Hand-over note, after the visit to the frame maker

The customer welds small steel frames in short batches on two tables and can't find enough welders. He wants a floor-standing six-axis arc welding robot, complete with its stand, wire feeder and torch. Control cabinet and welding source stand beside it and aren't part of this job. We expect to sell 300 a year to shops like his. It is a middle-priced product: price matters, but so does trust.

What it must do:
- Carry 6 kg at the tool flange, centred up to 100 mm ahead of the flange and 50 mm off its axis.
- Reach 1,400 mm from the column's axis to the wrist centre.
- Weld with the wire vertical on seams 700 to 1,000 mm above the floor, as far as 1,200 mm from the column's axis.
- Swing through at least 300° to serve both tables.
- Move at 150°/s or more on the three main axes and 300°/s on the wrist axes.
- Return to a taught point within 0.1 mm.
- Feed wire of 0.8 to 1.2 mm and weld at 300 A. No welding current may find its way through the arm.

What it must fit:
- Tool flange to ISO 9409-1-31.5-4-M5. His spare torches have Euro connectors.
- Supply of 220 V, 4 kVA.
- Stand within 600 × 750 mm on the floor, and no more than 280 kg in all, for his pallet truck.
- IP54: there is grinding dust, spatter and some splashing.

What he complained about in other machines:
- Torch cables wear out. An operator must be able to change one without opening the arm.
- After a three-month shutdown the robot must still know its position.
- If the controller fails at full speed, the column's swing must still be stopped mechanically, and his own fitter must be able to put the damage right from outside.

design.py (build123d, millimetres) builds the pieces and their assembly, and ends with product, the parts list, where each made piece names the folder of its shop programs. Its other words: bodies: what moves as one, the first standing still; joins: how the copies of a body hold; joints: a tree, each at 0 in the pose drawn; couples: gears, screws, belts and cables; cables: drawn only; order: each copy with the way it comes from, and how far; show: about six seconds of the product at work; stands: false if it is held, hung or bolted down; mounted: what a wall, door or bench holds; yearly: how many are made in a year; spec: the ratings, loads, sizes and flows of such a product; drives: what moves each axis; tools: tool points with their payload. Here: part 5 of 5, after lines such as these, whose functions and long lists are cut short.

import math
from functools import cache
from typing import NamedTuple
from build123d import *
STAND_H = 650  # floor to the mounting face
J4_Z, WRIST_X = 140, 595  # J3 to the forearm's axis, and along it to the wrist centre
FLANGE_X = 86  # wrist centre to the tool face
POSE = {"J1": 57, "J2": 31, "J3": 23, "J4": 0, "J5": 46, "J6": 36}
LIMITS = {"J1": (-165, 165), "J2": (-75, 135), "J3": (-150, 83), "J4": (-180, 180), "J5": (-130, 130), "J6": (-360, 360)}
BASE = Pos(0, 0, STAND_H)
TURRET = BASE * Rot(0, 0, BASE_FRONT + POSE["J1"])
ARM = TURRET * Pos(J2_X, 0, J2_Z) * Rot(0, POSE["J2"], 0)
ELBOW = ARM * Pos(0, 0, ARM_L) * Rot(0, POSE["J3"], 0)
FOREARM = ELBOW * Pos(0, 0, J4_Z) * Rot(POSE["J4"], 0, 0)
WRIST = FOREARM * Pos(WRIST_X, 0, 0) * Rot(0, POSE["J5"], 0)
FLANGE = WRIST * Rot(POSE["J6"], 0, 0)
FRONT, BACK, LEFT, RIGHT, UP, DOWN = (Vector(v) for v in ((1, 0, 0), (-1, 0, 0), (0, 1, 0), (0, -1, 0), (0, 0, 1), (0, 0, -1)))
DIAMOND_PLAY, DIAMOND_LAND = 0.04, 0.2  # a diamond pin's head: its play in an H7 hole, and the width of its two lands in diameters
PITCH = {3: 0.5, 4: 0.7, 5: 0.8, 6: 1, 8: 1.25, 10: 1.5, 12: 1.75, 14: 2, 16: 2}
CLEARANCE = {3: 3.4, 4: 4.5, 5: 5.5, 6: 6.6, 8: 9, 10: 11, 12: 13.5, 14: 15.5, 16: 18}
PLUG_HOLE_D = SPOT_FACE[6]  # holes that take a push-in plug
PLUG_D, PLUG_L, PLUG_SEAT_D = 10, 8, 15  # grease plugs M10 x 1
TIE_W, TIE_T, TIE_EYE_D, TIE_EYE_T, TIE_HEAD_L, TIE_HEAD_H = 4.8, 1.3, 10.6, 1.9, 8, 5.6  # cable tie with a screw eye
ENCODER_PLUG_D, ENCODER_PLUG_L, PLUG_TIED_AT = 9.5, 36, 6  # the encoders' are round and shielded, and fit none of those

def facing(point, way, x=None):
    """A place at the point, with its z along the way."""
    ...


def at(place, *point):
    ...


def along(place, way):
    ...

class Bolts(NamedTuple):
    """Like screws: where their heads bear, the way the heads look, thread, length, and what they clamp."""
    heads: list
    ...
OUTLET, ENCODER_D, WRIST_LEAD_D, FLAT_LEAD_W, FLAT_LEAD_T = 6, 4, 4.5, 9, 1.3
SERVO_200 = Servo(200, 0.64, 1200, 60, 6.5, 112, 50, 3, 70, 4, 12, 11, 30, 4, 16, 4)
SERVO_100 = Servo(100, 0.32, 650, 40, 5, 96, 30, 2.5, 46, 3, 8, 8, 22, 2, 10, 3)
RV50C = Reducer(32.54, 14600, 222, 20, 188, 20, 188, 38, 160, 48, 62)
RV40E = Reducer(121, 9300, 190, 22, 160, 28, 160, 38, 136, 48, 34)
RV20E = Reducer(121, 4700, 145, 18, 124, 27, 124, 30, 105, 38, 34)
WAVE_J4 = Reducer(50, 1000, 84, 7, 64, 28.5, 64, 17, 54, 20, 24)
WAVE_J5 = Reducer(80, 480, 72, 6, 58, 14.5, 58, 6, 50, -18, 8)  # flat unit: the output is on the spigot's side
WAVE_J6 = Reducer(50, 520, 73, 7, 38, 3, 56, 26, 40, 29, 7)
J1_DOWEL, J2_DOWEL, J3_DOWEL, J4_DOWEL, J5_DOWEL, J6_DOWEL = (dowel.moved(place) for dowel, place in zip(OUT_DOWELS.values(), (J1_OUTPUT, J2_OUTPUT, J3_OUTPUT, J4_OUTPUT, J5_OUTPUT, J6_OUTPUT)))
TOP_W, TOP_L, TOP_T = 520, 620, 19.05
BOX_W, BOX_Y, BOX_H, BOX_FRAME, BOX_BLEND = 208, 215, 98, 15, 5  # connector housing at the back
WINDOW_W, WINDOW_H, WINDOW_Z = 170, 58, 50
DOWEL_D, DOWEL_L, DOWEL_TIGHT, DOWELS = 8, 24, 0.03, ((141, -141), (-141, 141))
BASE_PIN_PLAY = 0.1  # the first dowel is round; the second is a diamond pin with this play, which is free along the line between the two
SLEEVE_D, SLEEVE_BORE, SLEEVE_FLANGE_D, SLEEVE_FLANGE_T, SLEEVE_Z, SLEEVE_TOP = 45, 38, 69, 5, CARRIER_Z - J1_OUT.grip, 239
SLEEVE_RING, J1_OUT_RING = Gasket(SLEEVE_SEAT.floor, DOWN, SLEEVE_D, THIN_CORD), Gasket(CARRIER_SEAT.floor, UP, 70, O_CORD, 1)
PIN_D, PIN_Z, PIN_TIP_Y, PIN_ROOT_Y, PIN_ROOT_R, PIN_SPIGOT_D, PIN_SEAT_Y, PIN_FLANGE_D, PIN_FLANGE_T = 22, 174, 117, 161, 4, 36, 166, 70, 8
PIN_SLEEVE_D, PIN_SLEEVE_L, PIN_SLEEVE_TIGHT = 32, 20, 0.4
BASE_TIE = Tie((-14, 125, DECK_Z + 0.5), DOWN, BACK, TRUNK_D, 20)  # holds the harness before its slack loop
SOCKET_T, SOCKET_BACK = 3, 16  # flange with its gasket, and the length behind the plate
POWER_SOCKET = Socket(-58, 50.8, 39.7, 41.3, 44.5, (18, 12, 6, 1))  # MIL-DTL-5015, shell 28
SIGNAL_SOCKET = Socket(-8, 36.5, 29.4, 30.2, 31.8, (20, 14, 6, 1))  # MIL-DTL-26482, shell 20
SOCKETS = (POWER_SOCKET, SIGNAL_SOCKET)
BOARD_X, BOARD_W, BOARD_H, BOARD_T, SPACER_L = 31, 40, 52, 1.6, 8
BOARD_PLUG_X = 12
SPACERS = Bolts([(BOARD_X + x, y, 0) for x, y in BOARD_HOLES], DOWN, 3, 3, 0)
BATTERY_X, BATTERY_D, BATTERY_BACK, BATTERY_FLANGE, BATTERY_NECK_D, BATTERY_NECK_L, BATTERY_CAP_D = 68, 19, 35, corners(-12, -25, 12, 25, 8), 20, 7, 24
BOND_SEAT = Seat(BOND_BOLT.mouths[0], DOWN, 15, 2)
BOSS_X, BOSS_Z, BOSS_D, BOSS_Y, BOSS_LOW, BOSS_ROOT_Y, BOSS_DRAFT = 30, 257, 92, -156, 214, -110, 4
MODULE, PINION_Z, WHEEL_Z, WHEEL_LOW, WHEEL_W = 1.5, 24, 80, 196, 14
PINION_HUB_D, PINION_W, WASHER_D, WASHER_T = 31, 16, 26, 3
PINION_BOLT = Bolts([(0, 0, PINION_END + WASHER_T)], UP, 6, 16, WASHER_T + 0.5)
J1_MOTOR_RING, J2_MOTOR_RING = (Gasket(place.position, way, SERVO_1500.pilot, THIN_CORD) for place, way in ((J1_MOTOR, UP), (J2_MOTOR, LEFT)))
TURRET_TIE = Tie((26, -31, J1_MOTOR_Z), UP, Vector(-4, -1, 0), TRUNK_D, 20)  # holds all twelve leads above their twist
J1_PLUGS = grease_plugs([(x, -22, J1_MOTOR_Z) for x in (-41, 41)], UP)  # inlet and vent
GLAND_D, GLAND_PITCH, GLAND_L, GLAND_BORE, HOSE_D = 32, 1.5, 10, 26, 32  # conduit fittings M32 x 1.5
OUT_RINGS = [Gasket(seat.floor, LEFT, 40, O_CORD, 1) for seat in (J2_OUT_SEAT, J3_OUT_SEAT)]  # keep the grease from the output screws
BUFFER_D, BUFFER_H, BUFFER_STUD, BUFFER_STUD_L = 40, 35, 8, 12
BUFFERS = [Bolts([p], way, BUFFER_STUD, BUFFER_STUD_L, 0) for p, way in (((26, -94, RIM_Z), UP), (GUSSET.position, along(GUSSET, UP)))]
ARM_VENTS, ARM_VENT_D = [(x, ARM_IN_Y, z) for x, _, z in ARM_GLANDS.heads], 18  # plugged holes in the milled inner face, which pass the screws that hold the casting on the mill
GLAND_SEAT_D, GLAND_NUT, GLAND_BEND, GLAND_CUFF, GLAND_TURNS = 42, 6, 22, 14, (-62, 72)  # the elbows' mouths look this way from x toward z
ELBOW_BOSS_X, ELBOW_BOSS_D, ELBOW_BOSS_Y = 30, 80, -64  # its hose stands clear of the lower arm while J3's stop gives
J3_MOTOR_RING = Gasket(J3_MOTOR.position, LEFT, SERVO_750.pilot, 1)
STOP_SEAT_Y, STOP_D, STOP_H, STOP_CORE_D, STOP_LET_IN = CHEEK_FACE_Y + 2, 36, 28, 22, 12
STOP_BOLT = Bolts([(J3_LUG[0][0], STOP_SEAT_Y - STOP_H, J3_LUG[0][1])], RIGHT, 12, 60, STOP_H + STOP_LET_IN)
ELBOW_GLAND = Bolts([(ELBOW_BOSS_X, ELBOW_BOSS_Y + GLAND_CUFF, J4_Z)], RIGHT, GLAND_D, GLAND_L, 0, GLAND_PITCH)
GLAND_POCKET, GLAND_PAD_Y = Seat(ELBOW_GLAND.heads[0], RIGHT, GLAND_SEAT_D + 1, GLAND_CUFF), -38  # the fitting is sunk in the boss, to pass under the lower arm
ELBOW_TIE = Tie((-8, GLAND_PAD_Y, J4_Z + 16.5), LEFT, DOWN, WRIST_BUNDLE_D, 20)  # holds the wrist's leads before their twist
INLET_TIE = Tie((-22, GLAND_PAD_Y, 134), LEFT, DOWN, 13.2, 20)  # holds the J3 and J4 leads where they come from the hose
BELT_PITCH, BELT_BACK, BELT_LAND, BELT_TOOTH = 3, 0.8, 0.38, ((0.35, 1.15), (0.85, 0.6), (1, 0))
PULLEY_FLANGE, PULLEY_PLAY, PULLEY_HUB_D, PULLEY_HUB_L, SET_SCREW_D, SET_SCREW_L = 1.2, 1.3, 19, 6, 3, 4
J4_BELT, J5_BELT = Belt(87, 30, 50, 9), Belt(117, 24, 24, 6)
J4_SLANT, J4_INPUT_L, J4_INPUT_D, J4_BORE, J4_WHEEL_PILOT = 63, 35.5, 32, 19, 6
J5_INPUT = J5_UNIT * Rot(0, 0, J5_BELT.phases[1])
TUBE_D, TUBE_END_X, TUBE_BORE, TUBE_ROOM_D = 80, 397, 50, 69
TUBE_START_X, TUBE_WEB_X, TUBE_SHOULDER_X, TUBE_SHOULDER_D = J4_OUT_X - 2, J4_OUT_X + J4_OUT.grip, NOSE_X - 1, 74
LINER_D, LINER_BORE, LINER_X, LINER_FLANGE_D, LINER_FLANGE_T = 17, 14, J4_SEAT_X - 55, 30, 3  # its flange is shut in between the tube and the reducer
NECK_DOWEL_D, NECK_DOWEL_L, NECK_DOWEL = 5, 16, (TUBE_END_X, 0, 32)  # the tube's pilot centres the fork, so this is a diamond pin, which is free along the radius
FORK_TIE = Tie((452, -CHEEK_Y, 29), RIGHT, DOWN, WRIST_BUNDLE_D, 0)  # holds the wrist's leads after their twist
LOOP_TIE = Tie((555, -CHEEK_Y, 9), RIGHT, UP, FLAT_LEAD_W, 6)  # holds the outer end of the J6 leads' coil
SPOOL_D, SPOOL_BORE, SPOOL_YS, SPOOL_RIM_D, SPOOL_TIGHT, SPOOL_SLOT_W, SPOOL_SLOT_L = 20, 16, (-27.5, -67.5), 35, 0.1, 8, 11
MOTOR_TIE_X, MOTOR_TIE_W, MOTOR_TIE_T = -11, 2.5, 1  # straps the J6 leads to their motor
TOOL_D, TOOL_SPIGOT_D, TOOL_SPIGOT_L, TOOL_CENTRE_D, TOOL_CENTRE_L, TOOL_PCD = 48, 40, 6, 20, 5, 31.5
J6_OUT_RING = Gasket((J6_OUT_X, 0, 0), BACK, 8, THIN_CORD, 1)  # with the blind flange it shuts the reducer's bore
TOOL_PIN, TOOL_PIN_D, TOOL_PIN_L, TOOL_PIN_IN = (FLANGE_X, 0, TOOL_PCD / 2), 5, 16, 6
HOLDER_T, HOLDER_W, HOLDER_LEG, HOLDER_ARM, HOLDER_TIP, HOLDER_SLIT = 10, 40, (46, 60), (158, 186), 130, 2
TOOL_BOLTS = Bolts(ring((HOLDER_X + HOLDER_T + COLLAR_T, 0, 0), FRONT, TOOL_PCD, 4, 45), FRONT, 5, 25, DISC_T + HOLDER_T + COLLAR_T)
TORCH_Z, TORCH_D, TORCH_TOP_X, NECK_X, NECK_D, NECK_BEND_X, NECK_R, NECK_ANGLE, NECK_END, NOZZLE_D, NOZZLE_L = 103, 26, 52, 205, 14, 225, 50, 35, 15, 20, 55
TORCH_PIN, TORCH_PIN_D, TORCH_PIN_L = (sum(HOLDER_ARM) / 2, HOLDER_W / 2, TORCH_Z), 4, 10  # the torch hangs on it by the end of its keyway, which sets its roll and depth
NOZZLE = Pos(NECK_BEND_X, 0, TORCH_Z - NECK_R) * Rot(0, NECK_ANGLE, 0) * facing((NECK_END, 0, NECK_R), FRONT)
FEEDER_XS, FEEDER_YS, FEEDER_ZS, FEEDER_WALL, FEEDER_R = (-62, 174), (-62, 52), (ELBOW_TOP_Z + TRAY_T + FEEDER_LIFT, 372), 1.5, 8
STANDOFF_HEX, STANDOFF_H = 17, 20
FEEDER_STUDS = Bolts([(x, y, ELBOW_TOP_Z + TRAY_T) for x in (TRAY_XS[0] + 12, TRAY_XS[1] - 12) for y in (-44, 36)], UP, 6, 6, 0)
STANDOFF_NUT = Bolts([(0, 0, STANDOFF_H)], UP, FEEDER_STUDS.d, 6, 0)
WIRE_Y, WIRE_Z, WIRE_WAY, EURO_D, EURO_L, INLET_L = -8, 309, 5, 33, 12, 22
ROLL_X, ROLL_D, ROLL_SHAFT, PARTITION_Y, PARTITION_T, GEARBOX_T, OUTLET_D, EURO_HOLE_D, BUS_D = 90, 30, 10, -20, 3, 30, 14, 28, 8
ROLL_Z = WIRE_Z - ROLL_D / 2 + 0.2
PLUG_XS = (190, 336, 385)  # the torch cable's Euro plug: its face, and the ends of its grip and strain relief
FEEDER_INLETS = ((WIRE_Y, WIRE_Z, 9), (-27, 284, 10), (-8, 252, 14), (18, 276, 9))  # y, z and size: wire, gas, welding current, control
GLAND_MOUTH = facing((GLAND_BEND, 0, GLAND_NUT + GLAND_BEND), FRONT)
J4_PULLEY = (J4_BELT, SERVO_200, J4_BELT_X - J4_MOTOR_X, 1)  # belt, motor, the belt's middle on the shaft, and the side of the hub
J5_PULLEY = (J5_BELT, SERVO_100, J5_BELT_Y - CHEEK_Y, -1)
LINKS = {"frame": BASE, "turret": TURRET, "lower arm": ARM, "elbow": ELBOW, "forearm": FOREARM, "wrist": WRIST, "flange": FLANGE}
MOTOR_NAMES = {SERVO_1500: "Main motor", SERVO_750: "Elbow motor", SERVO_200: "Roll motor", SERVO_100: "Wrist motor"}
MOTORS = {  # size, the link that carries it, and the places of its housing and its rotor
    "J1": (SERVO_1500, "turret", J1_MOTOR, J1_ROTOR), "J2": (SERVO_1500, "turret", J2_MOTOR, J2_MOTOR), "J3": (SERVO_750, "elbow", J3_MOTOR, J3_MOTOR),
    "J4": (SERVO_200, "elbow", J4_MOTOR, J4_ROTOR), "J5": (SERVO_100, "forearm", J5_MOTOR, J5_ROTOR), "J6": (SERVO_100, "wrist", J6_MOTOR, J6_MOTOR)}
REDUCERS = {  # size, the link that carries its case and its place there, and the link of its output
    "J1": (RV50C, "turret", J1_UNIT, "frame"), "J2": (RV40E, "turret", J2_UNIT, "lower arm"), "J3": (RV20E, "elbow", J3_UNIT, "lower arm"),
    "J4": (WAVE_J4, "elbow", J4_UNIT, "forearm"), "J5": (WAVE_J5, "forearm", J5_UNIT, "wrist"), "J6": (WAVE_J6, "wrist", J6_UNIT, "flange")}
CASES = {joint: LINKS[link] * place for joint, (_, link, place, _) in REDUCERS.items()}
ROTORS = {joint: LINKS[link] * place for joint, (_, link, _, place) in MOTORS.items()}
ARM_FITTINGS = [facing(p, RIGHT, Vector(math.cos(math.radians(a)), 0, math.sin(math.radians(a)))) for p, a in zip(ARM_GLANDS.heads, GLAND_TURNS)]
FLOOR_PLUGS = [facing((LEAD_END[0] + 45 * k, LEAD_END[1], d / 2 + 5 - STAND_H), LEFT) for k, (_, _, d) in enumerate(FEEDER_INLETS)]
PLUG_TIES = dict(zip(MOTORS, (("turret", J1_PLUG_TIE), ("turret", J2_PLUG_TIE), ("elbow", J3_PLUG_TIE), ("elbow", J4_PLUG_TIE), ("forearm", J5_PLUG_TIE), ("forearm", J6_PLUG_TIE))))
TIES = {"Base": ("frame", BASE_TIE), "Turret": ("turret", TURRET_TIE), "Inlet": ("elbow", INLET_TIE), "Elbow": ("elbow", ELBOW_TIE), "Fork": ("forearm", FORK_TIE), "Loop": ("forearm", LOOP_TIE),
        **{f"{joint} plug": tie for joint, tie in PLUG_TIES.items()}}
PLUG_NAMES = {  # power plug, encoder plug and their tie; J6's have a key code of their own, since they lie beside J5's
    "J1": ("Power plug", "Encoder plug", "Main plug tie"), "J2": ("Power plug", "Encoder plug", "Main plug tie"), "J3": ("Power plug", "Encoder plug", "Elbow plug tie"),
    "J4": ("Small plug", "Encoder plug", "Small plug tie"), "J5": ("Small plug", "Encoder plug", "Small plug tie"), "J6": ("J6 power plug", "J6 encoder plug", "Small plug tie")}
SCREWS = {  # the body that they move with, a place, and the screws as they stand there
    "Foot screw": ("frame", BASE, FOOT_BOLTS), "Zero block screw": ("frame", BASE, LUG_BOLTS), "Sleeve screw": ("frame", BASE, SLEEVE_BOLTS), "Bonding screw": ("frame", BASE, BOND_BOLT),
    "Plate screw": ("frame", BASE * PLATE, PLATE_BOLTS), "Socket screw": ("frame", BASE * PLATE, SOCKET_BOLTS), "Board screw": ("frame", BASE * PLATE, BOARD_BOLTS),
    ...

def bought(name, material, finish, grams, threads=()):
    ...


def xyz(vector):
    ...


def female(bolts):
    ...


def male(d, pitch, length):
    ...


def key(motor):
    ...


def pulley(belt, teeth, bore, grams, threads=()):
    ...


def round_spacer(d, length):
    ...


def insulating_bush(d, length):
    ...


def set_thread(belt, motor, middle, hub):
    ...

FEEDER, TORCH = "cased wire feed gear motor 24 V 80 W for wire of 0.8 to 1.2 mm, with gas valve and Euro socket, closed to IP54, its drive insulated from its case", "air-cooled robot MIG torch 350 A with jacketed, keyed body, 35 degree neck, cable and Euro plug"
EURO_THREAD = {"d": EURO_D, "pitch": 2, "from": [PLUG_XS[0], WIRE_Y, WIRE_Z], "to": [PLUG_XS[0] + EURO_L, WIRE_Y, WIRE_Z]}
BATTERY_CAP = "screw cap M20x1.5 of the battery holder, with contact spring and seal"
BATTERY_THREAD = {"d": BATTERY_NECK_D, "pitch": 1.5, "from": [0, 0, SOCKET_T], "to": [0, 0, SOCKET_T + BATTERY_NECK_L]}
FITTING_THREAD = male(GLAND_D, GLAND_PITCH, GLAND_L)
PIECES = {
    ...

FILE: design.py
    **{name: {"bought": f"ISO4762 M{bolts.d}x{bolts.length}", "finish": "blackened steel"} for name, (_, _, bolts) in SCREWS.items()},
    **{f"{joint} belt": bought(f"timing belt HTD 3M, {belt.width} wide, endless, {belt.teeth * BELT_PITCH} long, {belt.teeth} teeth", "rubber", "black rubber", 5) | {"flexible": True} for joint, belt in (("J4", J4_BELT), ("J5", J5_BELT))},
    **{f"{name} O-ring": {"bought": f"ORING {o_ring.bore}x{o_ring.cord}"}
       for name, o_ring in (("Sleeve", SLEEVE_RING), ("J1 output", J1_OUT_RING), ("Main motor", J1_MOTOR_RING), ("Arm", OUT_RINGS[0]), ("Elbow motor", J3_MOTOR_RING), ("J6 output", J6_OUT_RING))},
    **{f"{name} tie": bought(f"nylon mounting tie, {TIE_W} wide and 200 long, with an eye for M5, 220 N", "PA6", "white plastic", 1.5) for name in ("Base", "Turret", "Inlet", "Wrist lead", "Loop", "Main plug", "Elbow plug", "Small plug")},
    "Motor tie": bought(f"nylon cable tie, {MOTOR_TIE_W} wide and 200 long, heat-stabilised, 80 N", "PA6", "white plastic", 0.5),
    "Tie post": round_spacer(BASE_TIE.bolts.d, BASE_TIE.post), "Loop post": round_spacer(LOOP_TIE.bolts.d, LOOP_TIE.post),
    "Feeder spacer": bought(f"male-female standoff insulator M{FEEDER_STUDS.d}, {STANDOFF_HEX} across flats x {STANDOFF_H}, glass-polyester, 600 V", "bakelite", "black plastic", 14,
                            male(FEEDER_STUDS.d, FEEDER_STUDS.pitch, FEEDER_STUDS.length) + female(STANDOFF_NUT)),
    "Tool bush": insulating_bush(TOOL_BOLTS.d, HOLDER_T),
    "Stop sleeve": bought(f"polyurethane sleeve {PIN_D} x {PIN_SLEEVE_D} x {PIN_SLEEVE_L}, 95 Shore A", "TPE", "black rubber", 10),
    "Rating plate": bought("self-adhesive aluminium rating plate 90 x 60 x 0.5", "aluminium", "aluminium", 7),
    "Stop buffer": bought(f"polyurethane stop buffer {BUFFER_D} x {BUFFER_H}, 95 Shore A, with stud M{BUFFER_STUD} x {BUFFER_STUD_L}", "TPE", "#1a3aa6 plastic", 80, male(BUFFER_STUD, PITCH[BUFFER_STUD], BUFFER_STUD_L)),
    "Stop bush": bought(f"steel bush {STOP_CORE_D} x {STOP_BOLT.grip} for M{STOP_BOLT.d}, with a bonded polyurethane jacket {STOP_D} x {STOP_H}", "steel", "#1a3aa6 plastic", 95),
    "Power plug": bought("keyed, latched in-line plug and socket, 6 poles, 600 V 15 A", "PA6", "white plastic", 16),
    **{name: bought(f"keyed, latched in-line plug and socket, 6 poles, 600 V 5 A, key code {code}", "PA6", finish, 3) for name, code, finish in (("Small plug", "A", "white plastic"), ("J6 power plug", "B", "black plastic"))},
    **{name: bought(f"round shielded push-pull in-line plug and socket, 10 poles and metal shell, 50 V 2 A, key code {code}", "brass", "nickel", 12) for name, code in (("Encoder plug", "A"), ("J6 encoder plug", "B"))},
    "J4 small pulley": pulley(J4_BELT, J4_BELT.small, f"{SERVO_200.shaft}, keyway", 18, set_thread(*J4_PULLEY)),
    "J4 large pulley": pulley(J4_BELT, J4_BELT.large, f"{J4_BORE}, recess {J4_INPUT_D} H7, six holes", 35),
    "J5 pulley": pulley(J5_BELT, J5_BELT.small, f"{SERVO_100.shaft}, keyway", 12, set_thread(*J5_PULLEY)),
    "J5 input key": key(SERVO_100),
    "Set screw": {"bought": f"ISO4026 M{SET_SCREW_D}x{SET_SCREW_L}"},
    "Base dowel": {"bought": f"ISO2338 {DOWEL_D}x{DOWEL_L}"}, "Torch dowel": {"bought": f"ISO2338 {TORCH_PIN_D}x{TORCH_PIN_L}"},
    **{name: bought(f"diamond locating pin {d} x {length}, straight, shank m6, head ground to {d - play}, hardened", "tool steel", "ground steel", 0.005 * d ** 2 * length)
       for name, d, length, play in (("Main dowel", J1_DOWEL.d, J1_DOWEL.length, DIAMOND_PLAY), ("Wrist dowel", J4_DOWEL.d, J4_DOWEL.length, DIAMOND_PLAY),
                                     ("Fork dowel", NECK_DOWEL_D, NECK_DOWEL_L, DIAMOND_PLAY), ("Base diamond pin", DOWEL_D, DOWEL_L, BASE_PIN_PLAY))},
    "Tool dowel": bought(f"ground glass-epoxy pin {TOOL_PIN_D} x {TOOL_PIN_L}, G10", "FR4", "#b9b27a plastic", 0.6),
    "Pinion washer": bought(f"heavy washer {CLEARANCE[PINION_BOLT.d]} x {WASHER_D} x {WASHER_T}", "steel", "zinc steel", 12),
    "Shaft seal": bought("rotary shaft seal 45 x 62 x 8, type A, nbr", "rubber", "black rubber", 25),
    "Grease plug": bought("screw plug M10x1 with captive NBR seal, hexagon socket 5", "steel", "zinc steel", 7, male(PLUG_D, J1_PLUGS.pitch, PLUG_L)),
    **{name: bought(f"ribbed push-in hole plug {d} mm, flat head {d + 3}", "TPE", "black plastic", grams) for name, d, grams in (("Hole plug", PLUG_HOLE_D, 0.4), ("Arm plug", ARM_VENT_D, 0.8))},
    **{name: bought("conduit fitting M32x1.5, straight, for 32 mm conduit", "PA6", "black plastic", 22, FITTING_THREAD) for name in ("Turret fitting", "Elbow fitting")},
    "Arm fitting": bought("swivel conduit fitting M32x1.5, 90 degrees, for 32 mm conduit", "PA6", "black plastic", 40, FITTING_THREAD),
    "Power socket": bought("keyed round panel socket MIL-DTL-5015 28-21, 37 poles, 500 V 13 A, square flange with gasket", "aluminium", "nickel", 85),
    "Signal socket": bought("keyed round panel socket MIL-DTL-26482 20-41, 41 poles, 7.5 A, square flange with gasket", "aluminium", "nickel", 40),
    "Board spacer": bought("male-female hexagon standoff M3 x 8 + 3, 5.5 across flats, brass", "brass", "brass", 1.6, male(SPACERS.d, SPACERS.pitch, SPACERS.length) + female(Bolts([(0, 0, SPACER_L)], UP, SPACERS.d, SPACER_L - 3, 0))),
    "Battery": bought("encoder battery, cell AA 3.6 V 2.4 Ah, not rechargeable", "steel", "#5a3b8c plastic", 17),
    "Battery holder": bought("sealed panel holder for one cell AA, IP67, flange with gasket, with lead", "PA6", "black plastic", 14, [{"male": True, **BATTERY_THREAD}]),
    "Battery cap": bought(BATTERY_CAP, "PA6", "black plastic", 5, [{"male": False, **BATTERY_THREAD}]), "Battery contact": bought(BATTERY_CAP, "phosphor bronze", "nickel", 0.5) | {"flexible": True},
    "Earth clamp": bought("earth clamp M5 for 6 mm2", "brass", "brass", 7),
    "Ring terminal": bought("crimp ring terminal M5, 2.5 mm2", "copper", "tin", 1.4),
    "Feeder case": bought(FEEDER, "steel", "#17181a paint", 2010), "Feeder door": bought(FEEDER, "ABS", "#b3232a plastic", 180),
    "Wire drive": bought(FEEDER, "steel", "aluminium", 2040, [{"male": True, **EURO_THREAD}]), "Feed roll": bought(FEEDER, "tool steel", "ground steel", 75),
    "Feeder partition": bought(FEEDER, "FR4", "#b9b27a plastic", 160), **{name: bought(FEEDER, "PA6", "black plastic", grams) for name, grams in (("Socket insulator", 30), ("Wire inlet", 7), ("Welding inlet", 13))},
    "Torch plug": bought(TORCH, "PA6", "black plastic", 380, [{"male": False, **EURO_THREAD}]), "Torch body": bought(TORCH, "brass", "black plastic", 420), "Torch neck": bought(TORCH, "copper", "#2a2c30 plastic", 110),
    "Gas nozzle": bought(TORCH, "copper", "nickel", 50), "Contact tip": bought(TORCH, "copper", "copper", 14),
    "Conduit coupling": bought("quick coupling for wire conduit", "brass", "brass", 60), "Gas coupling": bought("quick coupling for shielding gas hose", "brass", "brass", 60),
    "Welding plug": bought("welding cable plug 35-50, 400 A", "brass", "black rubber", 150), "Control plug": bought("round cable plug, 7 poles, 60 V 10 A", "PA6", "black plastic", 45)}


# ================================================================ bodies, joints and drives
def copies(name, count=0):
    return [f"{name}-{k + 1}" for k in range(count or len(SCREWS[name][2].heads))]


def one(*names):
    return [f"{name}-1" for name in names]


def motor_part(joint, part):
    size = MOTORS[joint][0]
    return f"{MOTOR_NAMES[size]} {part}-{[j for j in MOTORS if MOTORS[j][0] == size].index(joint) + 1}"


def motor_fixed(joint):
    stem, number = motor_part(joint, "bearing").rsplit("-", 1)
    return [motor_part(joint, part) for part in ("housing", "stator", "brake", "encoder")] + copies(stem, 2 * int(number))[-2:]


def reducer_fixed(joint):
    return one(f"{joint} reducer case") + (copies(f"{joint} main bearing", 2) if f"{joint} main bearing" in PIECES else [])


def plug_part(joint, k):
    name = PLUG_NAMES[joint][k]
    return f"{name}-{[j for j in MOTORS if name in PLUG_NAMES[j]].index(joint) + 1}"


def plugs_of(joint):
    return [plug_part(joint, 0), plug_part(joint, 1)]


FEEDER_FIXED = one("Feeder case", "Feeder door", "Feeder partition", "Socket insulator", "Wire inlet", "Welding inlet", "Wire drive")
TORCH_HEAD = one("Torch body", "Torch neck", "Gas nozzle", "Contact tip")
LEAD_PLUGS = one("Conduit coupling", "Gas coupling", "Welding plug", "Control plug")
FORK_PLUGS, ARM_PLUGS, DECK_PLUGS = copies("Hole plug", 4), copies("Arm plug", 2), copies("Hole plug", 8)[4:]
ARM_DOWELS, HUB_PLUGS = copies("Main dowel", 3)[1:], copies("Grease plug", 6)[4:]
BODIES = {
    "frame": one("Base", "Stand top"),
    "turret": one("Turret", "Hood", "Shoulder cap", "Shaft seal", "J1 bearing outer ring", "J1 O-ring", "J2 O-ring", "Turret fitting", "Turret tie")
    + copies("Stop buffer", 2) + copies("Grease plug", 3) + copies("Main motor O-ring", 2) + ["Tie post-2"],
    "lower arm": one("Lower arm", "Shoulder lid", "Elbow lid", "J2 load ring", "J3 load ring") + copies("Arm fitting", 2) + copies("Arm O-ring", 2) + ARM_PLUGS + ARM_DOWELS + HUB_PLUGS,
    "elbow": one("Elbow housing", "Elbow cover", "Rear lid", "J3 O-ring", "Elbow motor O-ring", "Elbow fitting", "Stop bush", "Inlet tie", "Wrist lead tie", "J4 bracket", "J4 belt", "J4 bearing outer ring", "Feeder tray", "Torch plug")
    + copies("Feeder spacer", 4) + FEEDER_FIXED + ["Grease plug-4", "Tie post-3", "Tie post-4"],
    "forearm": one("Forearm tube", "Cable liner", "J4 bearing inner ring", "Wrist dowel", "Fork dowel", "Fork", "J5 belt", "J5 motor plate", "Trunnion", "J5 bearing inner ring", "Loop post", "Loop tie")
    + FORK_PLUGS + copies("Fork cover", 2) + ["Wrist lead tie-2"],
    "wrist": one("Wrist body", "J5 bearing outer ring", "Lead spool", "J6 adapter", "Motor tie") + ["Wrist dowel-2"],
    "flange": one("Tool flange", "J6 output O-ring", "Tool dowel", "Insulating disc", "Torch holder", "Torch dowel") + copies("Tool bush", 4) + TORCH_HEAD + ["Wrist dowel-3"],
    "J1 input": one("J1 reducer input", "Centre gear", "J1 bearing inner ring"), "J1 rotor": one("J1 pinion", "Pinion washer"),
    "J2 rotor": one("J2 reducer input"), "J3 rotor": one("J3 reducer input"),
    "J4 input": one("J4 reducer input", "J4 large pulley"), "J4 rotor": one("J4 small pulley", "Set screw"),
    "J5 input": one("J5 reducer input", "J5 input key") + ["J5 pulley-2", "Set screw-3"], "J5 rotor": ["J5 pulley-1", "Set screw-2"],
    "J6 rotor": one("J6 reducer input"), "feed roll": one("Feed roll")}
for axis in MOTORS:
    BODIES[MOTORS[axis][1]] += motor_fixed(axis)
    BODIES[f"{axis} rotor"] += [motor_part(axis, "rotor"), motor_part(axis, "key")]
    BODIES[PLUG_TIES[axis][0]] += plugs_of(axis) + [plug_part(axis, 2)]
    BODIES[REDUCERS[axis][1]] += reducer_fixed(axis)
    BODIES[REDUCERS[axis][3]] += one(f"{axis} reducer output")
for screw_name, (body, _, _) in SCREWS.items():
    BODIES[body] += copies(screw_name)


def hinge(name, on, moves, place, way=UP):
    travel = {"range": [limit - POSE[name] for limit in LIMITS[name]]} if name in LIMITS else {}
    return {"name": name, "type": "hinge", "on": on, "moves": moves, "at": xyz(place.position), "axis": [round(v, 8) for v in along(place, way)], **travel}


def geared(joint, follows, ratio):
    return {"follows": follows, "drive": joint, "ratio": ratio, "between": one(f"{joint} reducer input", f"{joint} reducer output"), "unit": True}


def drive(joint, rated, peak, speed):
    return {"joint": joint, "by": [motor_part(joint, "stator"), motor_part(joint, "rotor")], "rated": rated, "peak": peak, "speed": speed, "brake": True}


# ================================================================ order of assembly
def put(names, frame, way, travel):
    return {"put": names, "from": [round(v, 8) for v in along(frame, way)], "travel": travel}


def slide_in(names, frame, *moves):
    return {"put": names, "path": [xyz(along(frame, move)) for move in moves]}


def drive_in(name, travel=0):
    _, frame, bolts = SCREWS[name]
    return put(copies(name), frame, bolts.way, travel or bolts.length + 5)


def group(name, first, *steps):
    return {"group": name, "steps": [{"put": first}, *steps]}


def reducer(joint):
    return reducer_fixed(joint) + one(f"{joint} reducer output", f"{joint} reducer input")


def keyed_motor(joint, *steps):
    return group(f"{joint} motor", motor_fixed(joint) + [motor_part(joint, "rotor")], put([motor_part(joint, "key")], ROTORS[joint], FRONT, 15), *steps)


def geared_motor(joint):
    """The reducer's input gear is screwed on its motor at the bench."""
    return keyed_motor(joint, put(one(f"{joint} reducer input"), ROTORS[joint], UP, 45), drive_in(f"{joint} end screw"))


def sealed_reducer(joint, *steps):
    return group(f"{joint} reducer", reducer(joint)[:None if joint == "J1" else -1], {"put": one(f"{joint} O-ring"), "in_place": "opened"}, *steps)


def fit_tie(name, *pieces):
    link, tie = TIES[name]
    return [put([piece], LINKS[link], tie.way, 10) for piece in pieces] + [drive_in(f"{name} tie screw")]


def tie_plugs(joint, *moves):
    """The tie is drawn tight round both plugs, and then screwed down."""
    (link, tie), name = PLUG_TIES[joint], f"{joint} plugs"
    return [group(name, [plug_part(joint, 2)], *[put([plug], LINKS[link], tie.looks.normalized(), 12) for plug in plugs_of(joint)]),
            slide_in([f"@{name}"], LINKS[link], *moves), drive_in(f"{joint} plug tie screw")]


def rings(joint):
    return one(f"{joint} bearing outer ring", f"{joint} bearing inner ring")


# The belts are slipped over their pulleys while the motors are still loose
ORDER = [
    {"put": copies("Stand foot", 4)}, put(copies("Stand leg", 4), BASE, UP, 20), put(copies("Short rail", 4), BASE, UP, 330), put(copies("Long rail", 4), BASE, UP, 330),
    put(one("Stand top"), BASE, UP, 20), put(one("Base dowel", "Base diamond pin"), BASE, UP, 20),

    sealed_reducer("J1", put(one("Centre gear"), TURRET, UP, 35), drive_in("Centre gear screw"), put(rings("J1"), TURRET, UP, 15)),
    group("turret", one("Turret"), put(one("Shaft seal"), TURRET, DOWN, 80), put(["@J1 reducer"], TURRET, DOWN, 70), drive_in("J1 case screw")),
    group("connector plate", one("Connector plate"), put(one("Power socket", "Signal socket", "Battery holder"), BASE, LEFT, 45), drive_in("Socket screw"), drive_in("Battery screw"),
          put(copies("Board spacer", 4), BASE, RIGHT, 10), put(one("Battery board"), BASE, RIGHT, 20), drive_in("Board screw")),
    # The harness comes wired to the connector plate. It is fed in at the window and up the sleeve, earthed and tied while the base is still open below
    group("base", one("Base"), put(DECK_PLUGS + one("J1 output O-ring", "Main dowel"), BASE, UP, 110), put(["Grease plug-7"], BASE, LEFT, 15), put(["@turret"], BASE, UP, 100), drive_in("J1 output screw", 100),
          put(one("Sleeve O-ring"), BASE, DOWN, 100), put(one("Cable sleeve"), BASE, DOWN, 250), drive_in("Sleeve screw", 100), put(one("Sleeve liner"), BASE, UP, 235),
          put(["@connector plate"], BASE, LEFT, 45), drive_in("Plate screw"), put(one("Earth clamp"), BASE, LEFT, 10), drive_in("Earth screw"),
          put(one("Ring terminal"), BASE, DOWN, 100), drive_in("Bonding screw", 100), *fit_tie("Base", "Tie post-1", "Base tie-1")),
    put(["@base"], BASE, UP, 20), *[put([screw], BASE, UP, 45) for screw in copies("Foot screw")], put(one("Zero block"), BASE, FRONT, 50), drive_in("Zero block screw"),
    group("stop pin", one("Stop pin"), put(one("Stop sleeve"), BASE, RIGHT, 25)), put(["@stop pin"], BASE, LEFT, 60), drive_in("J1 stop screw"), put(one("Rating plate"), BASE, FRONT, 10),
    keyed_motor("J1", put(one("J1 pinion"), ROTORS["J1"], UP, 45), put(one("Pinion washer"), ROTORS["J1"], UP, 10), drive_in("J1 end screw")),

    put(copies("Grease plug", 2) + one("Main motor O-ring"), TURRET, UP, 90), put(["@J1 motor"], TURRET, UP, 130), drive_in("J1 motor screw"),

    sealed_reducer("J2"), put(["@J2 reducer"], TURRET, RIGHT, 90), drive_in("J2 case screw"), put(["Main motor O-ring-2"], TURRET, LEFT, 130),
    geared_motor("J2"), put(["@J2 motor"], TURRET, LEFT, 190), drive_in("J2 motor screw"), put(["Grease plug-3", "Stop buffer-1"], TURRET, UP, 20), put(["Stop buffer-2"], TURRET, BUFFERS[1].way, 20),
    put(one("Turret fitting"), TURRET, RIGHT, 15),
    group("arm", one("Lower arm"), put(ARM_PLUGS + ARM_DOWELS + copies("Arm O-ring", 2), ARM, LEFT, 25), put(HUB_PLUGS, ARM, RIGHT, 65)),
    put(["@arm"], ARM, RIGHT, 30), put(one("J2 load ring"), ARM, RIGHT, 60), drive_in("J2 output screw", 90), put(copies("Arm fitting", 2), ARM, RIGHT, 15),

    sealed_reducer("J3"), geared_motor("J3"), group("J4 reducer", reducer("J4"), put(one("J4 large pulley"), ELBOW, BACK, 15), drive_in("J4 pulley screw")),
    keyed_motor("J4", put(one("J4 bracket"), ELBOW, FRONT, 35), drive_in("J4 motor screw"), put(one("J4 small pulley"), ELBOW, FRONT, 30), put(["Set screw-1"], ROTORS["J4"], LEFT, 8)),
    group("tube", one("Forearm tube"), put(one("Cable liner", "Wrist dowel"), FOREARM, BACK, 12), put(rings("J4"), FOREARM, BACK, 125), put(one("Fork dowel"), FOREARM, FRONT, 12)),
    group("elbow", one("Elbow housing"), put(["@J3 reducer"], ELBOW, RIGHT, 70), drive_in("J3 case screw"), put(one("Elbow motor O-ring"), ELBOW, LEFT, 70), put(["Grease plug-4"], ELBOW, BACK, 15),
          put(["@J3 motor"], ELBOW, LEFT, 120), drive_in("J3 motor screw"), put(one("Stop bush", "Elbow fitting"), ELBOW, RIGHT, 30), drive_in("J3 stop screw"),
          *fit_tie("Inlet", "Tie post-4", "Inlet tie-1"), *fit_tie("Elbow", "Tie post-3", "Wrist lead tie-1"),
          put(["@J4 reducer"], ELBOW, FRONT, 120), drive_in("J4 case screw", 80), put(["@J4 motor"], ELBOW, LEFT, 80), {"put": one("J4 belt"), "in_place": "wound"}, drive_in("Bracket screw", 85)),
    put(["@elbow"], ELBOW, LEFT, 30), put(one("J3 load ring"), ARM, RIGHT, 40), drive_in("J3 output screw", 80),
    put(["@tube"], FOREARM, FRONT, 130), drive_in("J4 output screw", 295), put(one("Fork"), FOREARM, FRONT, 20), drive_in("Fork screw", 125), put(FORK_PLUGS, FOREARM, FRONT, 12),

    group("wrist", one("Wrist body"), put(["Wrist dowel-2"], WRIST, LEFT, 12)), put(["@wrist"], FOREARM, FRONT, 130),
    group("J5 reducer", reducer("J5"), put(one("J5 input key"), FOREARM * J5_INPUT, FRONT, 10), put(["J5 pulley-2"], FOREARM, LEFT, 20), put(["Set screw-3"], FOREARM * J5_INPUT, LEFT, 8)),
    put(["@J5 reducer"], FOREARM, LEFT, 35), drive_in("J5 case screw"), drive_in("J5 output screw", 100),
    put(one("Lead spool"), FOREARM, RIGHT, 35), put(rings("J5"), FOREARM, RIGHT, 45),  # pressed in by its outer ring, through the cheek's wider bore
    put(one("Trunnion"), FOREARM, RIGHT, 45), drive_in("Trunnion screw", 25),
    keyed_motor("J5", put(one("J5 motor plate"), FOREARM, LEFT, 25), drive_in("J5 motor screw"), put(["J5 pulley-1"], FOREARM, LEFT, 20), put(["Set screw-2"], ROTORS["J5"], LEFT, 8)),
    put(["@J5 motor"], FOREARM, LEFT, 110), {"put": one("J5 belt"), "in_place": "wound"}, drive_in("Motor plate screw"),
    # The J6 motor's flying leads are spliced to the flat ones and tied to it. These are fed out through the spool before it slides in, potted there, and wound
    keyed_motor("J6", put(one("J6 adapter"), WRIST, FRONT, 25), drive_in("J6 motor screw"), put(reducer("J6"), WRIST, FRONT, 25), drive_in("J6 end screw", 30), {"put": one("Motor tie"), "in_place": "tied"}),
    put(["@J6 motor"], WRIST, FRONT, 105), drive_in("J6 case screw"),
    group("flange", one("Tool flange"), put(["J6 output O-ring-1", "Wrist dowel-3"], FLANGE, BACK, 10)), put(["@flange"], FLANGE, FRONT, 10), drive_in("J6 output screw", 25),

    # The leads are threaded on up the arm with bare contacts, get their plugs' housings, and are plugged and tied
    *tie_plugs("J1", UP * 70), *tie_plugs("J2", UP * 6, BACK * 45, UP * 70), *fit_tie("Turret", "Tie post-2", "Turret tie-1"), *tie_plugs("J3", LEFT * 60), *tie_plugs("J4", LEFT * 30),
    *fit_tie("Fork", "Wrist lead tie-2"), *fit_tie("Loop", "Loop post-1", "Loop tie-1"), *tie_plugs("J5", RIGHT * 15), *tie_plugs("J6", RIGHT * 15),
    # J1 to J3 are greased from inlet to outlet; then covers and lids go on, bedded like the connector plate in a sealant that isn't listed
    put(one("Hood"), TURRET, UP, 120), drive_in("Hood screw"), put(one("Shoulder cap"), TURRET, LEFT, 75), drive_in("Shoulder cap screw"),
    put(one("Shoulder lid", "Elbow lid"), ARM, RIGHT, 15), drive_in("Shoulder lid screw"), drive_in("Elbow lid screw"),
    put(one("Elbow cover"), ELBOW, LEFT, 75), drive_in("Elbow cover screw"), put(one("Rear lid"), ELBOW, BACK, 12), drive_in("Rear lid screw"),
    put(["Fork cover-1"], FOREARM, LEFT, 20), drive_in("Left cover screw"), put(["Fork cover-2"], FOREARM, RIGHT, 20), drive_in("Right cover screw"),

    put(one("Feeder tray"), ELBOW, UP, 10), drive_in("Tray screw"), put(copies("Feeder spacer", 4), ELBOW, UP, 10), put(FEEDER_FIXED + one("Feed roll"), ELBOW, UP, 20), drive_in("Feeder screw"),
    group("holder", one("Torch holder"), put(one("Torch dowel"), FLANGE, LEFT, 15), put(one("Tool dowel"), FLANGE, BACK, 10), put(copies("Tool bush", 4), FLANGE, FRONT, 15)),
    put(one("Insulating disc"), FLANGE, FRONT, 10), put(["@holder"], FLANGE, FRONT, 20), drive_in("Tool screw"),
    put(TORCH_HEAD[:1], FLANGE, BACK, 55), drive_in("Clamp screw"), put(TORCH_HEAD[1:], FLANGE, FRONT, 20), put(one("Torch plug"), ELBOW, FRONT, 20),
    put(LEAD_PLUGS, BASE, UP, 30), put(one("Battery"), BASE, LEFT, 50), put(one("Battery cap", "Battery contact"), BASE, LEFT, 20)]


# ================================================================ cables
def run(rows, lane=(0, 0)):
    """The way of a cable through rows of link, point and heading; it keeps its lane in the bundle round every bend."""
    points, last, across = [], None, None
    for link, point, heading in rows:
        way = along(LINKS[link], heading).normalized()
        if last is None:
            across = along(facing((0, 0, 0), way), FRONT).cross(way).normalized()
        elif last.cross(way).length > 1e-6:
            across = across.rotate(Axis((0, 0, 0), last.cross(way)), last.get_angle(way))
        points.append([link, xyz(at(LINKS[link], *point) + across * lane[0] + way.cross(across) * lane[1]), xyz(way)])
        last = way
    return points


def cable(d, finish, *runs):
    return {"d": d, "finish": finish, "through": [point for points in runs for point in points]}


def fitting_rows(place):
    """From an elbow fitting's cuff in to the end of its thread."""
    return [("lower arm", (place * GLAND_MOUTH).position, along(place, BACK)), ("lower arm", at(place, 0, 0, GLAND_NUT), LEFT), ("lower arm", at(place, 0, 0, -GLAND_L), LEFT)]


def backward(rows):
    return [(link, point, -Vector(heading)) for link, point, heading in rows[::-1]]


LOW_FITTING, HIGH_FITTING = fitting_rows(ARM_FITTINGS[0]), backward(fitting_rows(ARM_FITTINGS[1]))
SHOULDER_HOSE = [("turret", (BOSS_X, BOSS_Y - GLAND_NUT, BOSS_Z), RIGHT), ("turret", (112, -256, 202), (1, -0.1, -0.25)), ("turret", (238, -222, 268), (0.6, 0.3, 1)), ("turret", (282, -190, 400), (0.1, 0.12, 1)), LOW_FITTING[0]]
ELBOW_HOSE = [HIGH_FITTING[2], ("lower arm", (52, -197, 624), (0.25, 0, 1)), ("elbow", (ELBOW_BOSS_X, ELBOW_BOSS_Y - GLAND_NUT, J4_Z), LEFT), ("elbow", Vector(ELBOW_GLAND.heads[0]) + RIGHT * GLAND_NUT, LEFT)]
LOOP_R, LOOP_Z = 112, BASE_TIE.middle.Z  # a slack turn under the deck spreads J1's twist over 900 of the harness
TO_TURRET = [("frame", BASE_TIE.middle, RIGHT), ("frame", (-LOOP_R, -10, LOOP_Z), RIGHT), ("frame", (0, -LOOP_R, LOOP_Z), FRONT), ("frame", (LOOP_R, 0, LOOP_Z - 6), LEFT), ("frame", (62, 52, LOOP_Z - 16), BACK),
             ("frame", (12, 18, LOOP_Z - 2), (-0.6, -0.8, 1)), ("frame", (0, 0, SLEEVE_Z - 6), UP), ("turret", (0, 0, SLEEVE_TOP), UP), ("turret", TURRET_TIE.middle, (1, -4, 0))]
TO_ELBOW = (TO_TURRET + [("turret", (BOSS_X, BOSS_Y + 26, BOSS_Z), RIGHT)] + SHOULDER_HOSE + LOW_FITTING[1:]
            + [("lower arm", (10, -106, 200), UP), ("lower arm", (4, -98, 445), UP)] + HIGH_FITTING[:2] + ELBOW_HOSE + [("elbow", (ELBOW_BOSS_X, GLAND_PAD_Y, J4_Z), LEFT)])
TO_FORK = TO_ELBOW + [("elbow", (ELBOW_BOSS_X - 10, -6, 158), (-0.6, 1, 0.6)), ("elbow", (-22, 22, 168), BACK), ("elbow", (-46, 8, 152), (0, -1, -0.8)), ("elbow", ELBOW_TIE.middle, FRONT),
                      ("forearm", (LINER_X, 0, 0), FRONT), ("forearm", (TUBE_WEB_X + 5, 0, 0), FRONT), ("forearm", (TUBE_END_X, 0, 0), FRONT),
                      ("forearm", (424, -14, 8), (0.5, -1, 0.3)), ("forearm", (428, -40, 12), (0.1, -1, 0)), ("forearm", FORK_TIE.middle, FRONT)]
COIL_R, COIL_TURN, COIL_STEPS = 24.5, 785 + POSE["J5"], 18


def coil(layer):
    """A flat lead's way from the loop tie round the spool; from the slot on it is parted into its cores."""
    y, inner, z = LOOP_TIE.middle.Y, SPOOL_D / 2 + FLAT_LEAD_T + 0.1 + layer, -1.8 - layer
    slope, rows = (COIL_R + layer - inner) / math.radians(COIL_TURN), [("forearm", LOOP_TIE.middle + UP * layer, FRONT)]
    for k in range(COIL_STEPS + 1):
        place, r = Pos(WRIST_X, y, 0) * Rot(0, COIL_TURN * k / COIL_STEPS, 0), COIL_R + layer - slope * math.radians(COIL_TURN) * k / COIL_STEPS
        rows.append(("forearm", at(place, 0, 0, r), along(place, (r, 0, -slope))))
    slot = Pos(WRIST_X, y, 0) * Rot(0, POSE["J5"], 0)
    return rows + [("forearm", at(slot, 6, 0, z), along(slot, BACK)), ("forearm", at(slot, 0, 7, z), LEFT), ("wrist", (0, -33, z), LEFT)]


class Lead(NamedTuple):
    """A motor's lead: its size, its lane in the trunk, its rows from there to its plug and on to the motor, and its thickness if it is flat there."""
    d: float
    lane: tuple
    before: list = []
    after: list = []
    flat: float = 0


def in_link(link, *rows):
    return [(link, point, heading) for point, heading in rows]


def past_inlet_tie(y, z, *rows):
    return in_link("elbow", (INLET_TIE.middle + (0, y, z), BACK), *rows)


# The J5 and J6 leads also part in the elbow, so that the J4 belt can be changed; they are drawn in one length there
HARNESS = {  # trunk; the way along the motor's shaft in which its leads leave; the power lead and the encoder lead
    "J1": (TO_TURRET, 1, Lead(9, (6.3, 7.9), in_link("turret", ((-8, -90, 242), (-1, -0.8, -0.4)), ((-63, -88, 242), (-1, 1, 0.3))), [("turret", (-62, 65, 278), (0.2, 0.5, 1))]),
           Lead(ENCODER_D, (-5.2, 5.8), [("turret", (-41, -62, 274), (-1, 0.3, -0.5))], [("turret", (-53, 82, 310), UP)])),
    "J2": (TO_TURRET, 1, Lead(9, (-6.3, -7.9), in_link("turret", ((-19, -119, 269), (0.4, -1, -1)), ((6, -127, 241), (0.9, 0.4, -0.6))), in_link("turret", ((113, 41, 296), (0.2, 0.1, 1)), ((120, 45, 353), (0.1, 0.2, 1)))),
           Lead(ENCODER_D, (5, -5.9), in_link("turret", ((33, -67, 268), (1, 0.3, -0.8)), ((55, -53, 255), (1, 1, -0.4))), in_link("turret", ((116, 27, 308), (0.2, 0.3, 0.9)), ((124, 40, 362), UP), ((126, 70, 391), LEFT)))),
    "J3": (TO_ELBOW, 1, Lead(7, (8.6, 0), past_inlet_tie(2.5, 1.7, ((-60, 1, 79), (-0.2, 0.3, -1))), [("elbow", (-28, 22, -52), (1, 0.4, -0.2))]),
           Lead(ENCODER_D, (-0.6, 7.5), past_inlet_tie(2.2, -3.9, ((-52, -3, 80), (-0.2, 0.2, -0.9)), ((-60, 22, 51), (-0.2, 1, -0.9))), in_link("elbow", ((-22, 36, -56), FRONT), ((4, 54, -43.5), LEFT)))),
    "J4": (TO_ELBOW, 1, Lead(6, (-8.2, 0), past_inlet_tie(-2.9, -2, ((-61, -4, 139), (-0.5, 0.9, 0.8))), in_link("elbow", ((12, 41, 162), (0.9, 0.2, -0.6)), ((22, 41, 130), (-0.3, -0.2, -0.9)))),
           Lead(ENCODER_D, (0.6, -7.5), past_inlet_tie(-2.9, 3.5, ((-49, 7, 132), (-0.5, 1, 0.7))), in_link("elbow", ((23, 34, 147), (0.4, -0.5, -0.9)), ((-28, 26, 112), (-0.9, 0.1, -0.1))))),
    "J5": (TO_FORK, -1, Lead(WRIST_LEAD_D, (2.3, 2.3), in_link("forearm", ((490, -68, 15), (0.9, 0, 0.2)), ((513, -63, 1), (0.2, 0.4, -1)), ((508, -58, -12), (-0.9, 0.3, -0.7))), [("forearm", (437, -40, -13), (-0.6, 1, 0.3))]),
           Lead(ENCODER_D, (-2.3, -2.3), in_link("forearm", ((487, -62, 20), (1, -0.2, 0)), ((519, -63, -1), (0.1, 0.2, -1))), [("forearm", (439, -57, -13), (-0.7, 0.3, 1))])),
    "J6": (TO_FORK, 1, Lead(WRIST_LEAD_D, (2.3, -2.3), [], coil(-FLAT_LEAD_T / 2) + [("wrist", (MOTOR_TIE_X + 1, -23, 3), BACK)], FLAT_LEAD_T),
           Lead(ENCODER_D, (-2.3, 2.3), [], coil(FLAT_LEAD_T / 2) + [("wrist", (MOTOR_TIE_X + 1, -23, -4), BACK)], FLAT_LEAD_T))}


def motor_leads(joint):
    """For power and encoder: the harness from the base to the plug, and the motor's flying lead."""
    (motor, link, place, _), (trunk, leaves, *leads), (room, tie) = MOTORS[joint], HARNESS[joint], PLUG_TIES[joint]
    found = []
    for lead, finish, socket, plug, length, ((x, y, z), size) in zip(leads, ("orange rubber", "green rubber"), SOCKETS, tie.plugs, (tie.power[2], ENCODER_PLUG_L), motor.outlets):
        harness = run([("frame", (socket.x, BOX_Y - SOCKET_BACK, WINDOW_Z), RIGHT), *trunk], lead.lane)
        flying = [(room, at(plug, 0, 0, length), tie.looks), *lead.after, (link, at(place, x, y, z + leaves * size / 2), along(place, DOWN * leaves))]
        found += [cable(lead.d, finish, harness, run([*lead.before, (room, plug.position, tie.looks)])), cable(lead.flat or lead.d, finish, run(flying))]
    return found


def base_lead(d, finish, *rows):
    return cable(d, finish, run(in_link("frame", *rows)))


# The torch cable is 540 long and bows out to the right
TORCH_CABLE = [("elbow", (PLUG_XS[2], WIRE_Y, WIRE_Z), FRONT), ("wrist", (-120, -160, 174), (1, 0.2, 0.3)), ("flange", (TORCH_TOP_X, 0, TORCH_Z), FRONT)]


def feeder_lead(k, finish, *arch):
    """From the feeder's back over an arch, down behind the arm and the stand, to its plug on the floor."""
    (y, z, d), plug = FEEDER_INLETS[k], FLOOR_PLUGS[k].position
    rows = [("elbow", (FEEDER_XS[0] - INLET_L, y, z), BACK), *[("turret", point, heading) for point, heading in arch], ("turret", (254 - 7 * k, 228 + 15 * k, 560), (-0.08, 0, -1)),
            ("frame", (TOP_W / 2 + 35 + 4 * k, 90 + 16 * k, 60), DOWN), ("frame", (TOP_W / 2 + 45 + 10 * k, 150 + 16 * k, 170 - STAND_H), (0.05, 0.3, -1)),
            ("frame", (plug.X, plug.Y - 190, d / 2 + 3 - STAND_H), LEFT), ("frame", plug, LEFT)]
    return cable(d, finish, run(rows))


def pose(seconds, *angles, wire=0):
    return {"move": dict(zip(POSE, angles)) | ({"wire feed": wire} if wire else {}), "seconds": seconds, "steady": bool(wire)}


BOARD_Y, POLES = BOX_Y - SPACER_L - BOARD_T, (("red rubber", WINDOW_Z + 1.25), ("black rubber", WINDOW_Z - 1.25))

product = {
    "name": "Six-axis arc welding robot",
    "yearly": 300,
    "pieces": PIECES,
    "bodies": BODIES,
    "joins": [
        *[[f"Stand leg-{k}", other, "weld"] for k in (1, 2, 3, 4) for other in (f"Stand foot-{k}", "Stand top-1")],
        *[[f"{rail}-{k}", f"Stand leg-{leg}", "weld"] for rail, ends in (("Short rail", ((3, 4), (1, 2))), ("Long rail", ((2, 3), (1, 4)))) for k in (1, 2, 3, 4) for leg in ends[k > 2]],
        *[[f"{rail}-{k}", "Stand top-1", "weld"] for rail in ("Short rail", "Long rail") for k in (1, 3)],
        *[[dowel, "Stand top-1", "press"] for dowel in one("Base dowel", "Base diamond pin")],
        *[[plug, casting, "press"] for plugs, casting in ((FORK_PLUGS, "Fork-1"), (ARM_PLUGS, "Lower arm-1"), (DECK_PLUGS, "Base-1")) for plug in plugs],
        *[one(*pair) + ["press"] for pair in (
            ("Shaft seal", "Turret"), ("Sleeve liner", "Cable sleeve"), ("J1 bearing inner ring", "J1 reducer input"), ("J4 bearing inner ring", "Forearm tube"),
            ("J5 bearing outer ring", "Wrist body"), ("Fork dowel", "Forearm tube"), ("Torch dowel", "Torch holder"), ("Stop sleeve", "Stop pin"), ("Lead spool", "Wrist body"))],
        *[[dowel, f"{link}-1", "press"] for dowel, link in zip(copies("Main dowel", 3) + copies("Wrist dowel", 3), ("Base", "Lower arm", "Lower arm", "Forearm tube", "Wrist body", "Tool flange"))],
        *[[plug_part(joint, 2), plug, "tie"] for joint in MOTORS for plug in plugs_of(joint)],
        ["Tool dowel-1", "Torch holder-1", "glue"], ["Rating plate-1", "Base-1", "glue"], ["Motor tie-1", motor_part("J6", "housing"), "tie"], ["Torch holder-1", "Torch body-1", "clamp"]],
    # Each range is the axis's own; the controller also keeps the torch clear of stand, base and fork, and J4 and J6 together within the half turn that the torch cable allows
    "joints": [
        hinge("J1", "frame", "turret", TURRET), hinge("J2", "turret", "lower arm", ARM, LEFT), hinge("J3", "lower arm", "elbow", ELBOW, LEFT),
        hinge("J4", "elbow", "forearm", FOREARM, FRONT), hinge("J5", "forearm", "wrist", WRIST, LEFT), hinge("J6", "wrist", "flange", FLANGE, FRONT),
        hinge("J1 input", "turret", "J1 input", TURRET), hinge("J4 input", "elbow", "J4 input", FOREARM, FRONT), hinge("J5 input", "forearm", "J5 input", CASES["J5"]),
        *[hinge(f"{joint} rotor", MOTORS[joint][1], f"{joint} rotor", ROTORS[joint], DOWN if joint in ("J1", "J2", "J3") else UP) for joint in MOTORS],
        hinge("wire feed", "elbow", "feed roll", ELBOW * Pos(ROLL_X, WIRE_Y, ROLL_Z), LEFT)],
    "couples": [
        geared("J1", "J1 input", -RV50C.ratio), {"follows": "J1 rotor", "drive": "J1 input", "ratio": -WHEEL_Z / PINION_Z, "between": one("J1 pinion", "Centre gear")},
        geared("J2", "J2 rotor", RV40E.ratio), geared("J3", "J3 rotor", -RV20E.ratio),
        geared("J4", "J4 input", -WAVE_J4.ratio), {"follows": "J4 rotor", "drive": "J4 input", "between": one("J4 small pulley", "J4 large pulley"), "belt": "J4 belt-1"},
        geared("J5", "J5 input", -WAVE_J5.ratio), {"follows": "J5 rotor", "drive": "J5 input", "between": copies("J5 pulley", 2), "belt": "J5 belt-1"},
        geared("J6", "J6 rotor", -WAVE_J6.ratio)],
    "drives": [drive("J1", 410, 1225, 175), drive("J2", 412, 1029, 175), drive("J3", 167, 412, 185), drive("J4", 16, 34, 330), drive("J5", 15, 35, 360), drive("J6", 5.4, 18, 600),
               {"joint": "wire feed", "by": one("Wire drive", "Feed roll"), "rated": 1.6, "peak": 4, "speed": 1400}],
    "tools": [{"on": "Tool flange-1", "at": xyz(at(FLANGE, FLANGE_X, 0, 0)), "payload_kg": 6}],
    # Supply: the cabinet, which stands apart, feeds three rails through the two sockets in the base.
    #   Motor rail, 310 V DC link from 220 V AC, 4 kVA, behind a 25 A breaker: one servo channel and one orange lead for each motor, through the power socket (13 A a pole, 22 A for seconds).
    #     J1, J2 7.5 A, peak 22 A, 1.5 mm2; J3 4 A, peak 12 A, 0.75 mm2; J4 1.6 A, peak 4.9 A, 0.5 mm2; J5, J6 1.1 A, peak 3.3 A, 0.3 mm2. Each lead has an earth core; with the phases and the brake's pair that fills its plug's six poles.
    #   Brake rail, 24 V 5 A: one relay output for each brake (0.8 A at most), on a pair in its motor's orange lead.
    #   Encoder rail, 5 V 1 A: one input for each encoder and its motor's thermistor, on a shielded green lead through the signal socket.
    #     Its four pairs (5 V, data, battery, thermistor) take eight of the encoder plug's ten poles, and the shield goes through on the shell.
    #     The 3.6 V battery keeps the turns counted (0.3 mA, 8,000 hours switched off) by way of the battery board, whose output joins the battery pair of all six leads at that socket.
    #   The cabinet's and pendant's stop buttons open two contactors in the motor rail and drop the brake relays. The arm has no fan.
    #   The controller caps the motors' joint draw, so that the cabinet takes no more than 4 kVA from the supply with all losses counted.
    #   It brings J1 to the start of every seam from the same side, with a short overshoot where needed before the arc is lit.
    # The welder feeds the wire feeder's motor (24 V 3.5 A) and gas valve (24 V 0.25 A) by the control lead, and the arc (350 A) by the welding lead and the torch cable.
    "cables": [
        *[lead for joint in MOTORS for lead in motor_leads(joint)],
        cable(HOSE_D, "black rubber", run(SHOULDER_HOSE)), cable(HOSE_D, "black rubber", run(ELBOW_HOSE)),
        *[base_lead(1.4, finish, ((BATTERY_X, BOX_Y - BATTERY_BACK, z), RIGHT), ((55, 166, z), BACK), ((BOARD_X + BOARD_PLUG_X, BOARD_Y, z), LEFT)) for finish, z in POLES],
        *[base_lead(1.4, finish, ((BOARD_X - BOARD_PLUG_X, BOARD_Y, z), RIGHT), ((8, 186, z), BACK), ((SIGNAL_SOCKET.x + 8, BOX_Y - SOCKET_BACK, z), LEFT)) for finish, z in POLES],
        base_lead(3.5, "yellow rubber", ((POWER_SOCKET.x - 12, BOX_Y - SOCKET_BACK, WINDOW_Z + 13), RIGHT), ((-72, 160, 28), RIGHT), (Vector(BOND_SEAT.floor) + (0, 18, -2.8), RIGHT)),
        cable(16, "black rubber", run(TORCH_CABLE)),
        feeder_lead(0, "#cfcbbd rubber", ((420, 120, 1560), (-1, 0.4, 0.5)), ((195, 225, 1430), (0.1, 0.1, -1)), ((300, 240, 1080), (0.1, 0, -1))),
        feeder_lead(1, "#9c2027 rubber", ((520, 70, 1275), (-1, 0.9, 0.1)), ((345, 235, 1120), (-0.35, 0.2, -1))),
        feeder_lead(2, "black rubber", ((490, 110, 1245), (-1, 0.9, 0.1)), ((335, 250, 1130), (-0.35, 0.2, -1))),
        feeder_lead(3, "black rubber", ((490, 140, 1275), (-1, 0.9, 0.1)), ((325, 275, 1140), (-0.35, 0.2, -1)))],
    "order": ORDER,
    "show": [pose(1.3, -45, -22, -12, 35, -120, 90), pose(1.2, -5.2, -1.4, -11.4, -1.1, 12.8, -4.6), pose(0.5, -5.2, 4.7, -8, -1.2, 3.3, -4.3),
             pose(0.6, 0, 0, 0, 0, 0, 0, wire=400), pose(0.6, 5.9, -4, 6.5, 1.5, -2.6, 4.7, wire=800), pose(0.6, 12.4, -7.1, 11.6, 3.2, -4.7, 9.8, wire=1200), pose(0.6, 19.6, -9.4, 15.1, 5.2, -6.2, 15.3, wire=1600),
             pose(0.5, 19.6, -19.1, 10.2, 4.1, 8.4, 16.9), pose(0.7, 0, 0, 0, 0, 0, 0)],
    "stands": False,
    "mounted": copies("Stand foot", 4),
    "spec": {"grams": 237000, "volts": 220, "watts": 4000, "ip": 54, "mates": [["Tool flange-1", f"PCD {TOOL_PCD}"]],
             "flows": [{"of": "argon", "bar": 0.2, "in": xyz(at(FLANGE, TORCH_TOP_X + 3, 0, TORCH_Z)), "out": xyz(at(FLANGE * NOZZLE, 4.7, 0, NOZZLE_L - 3)), "bore": 2}]},
}
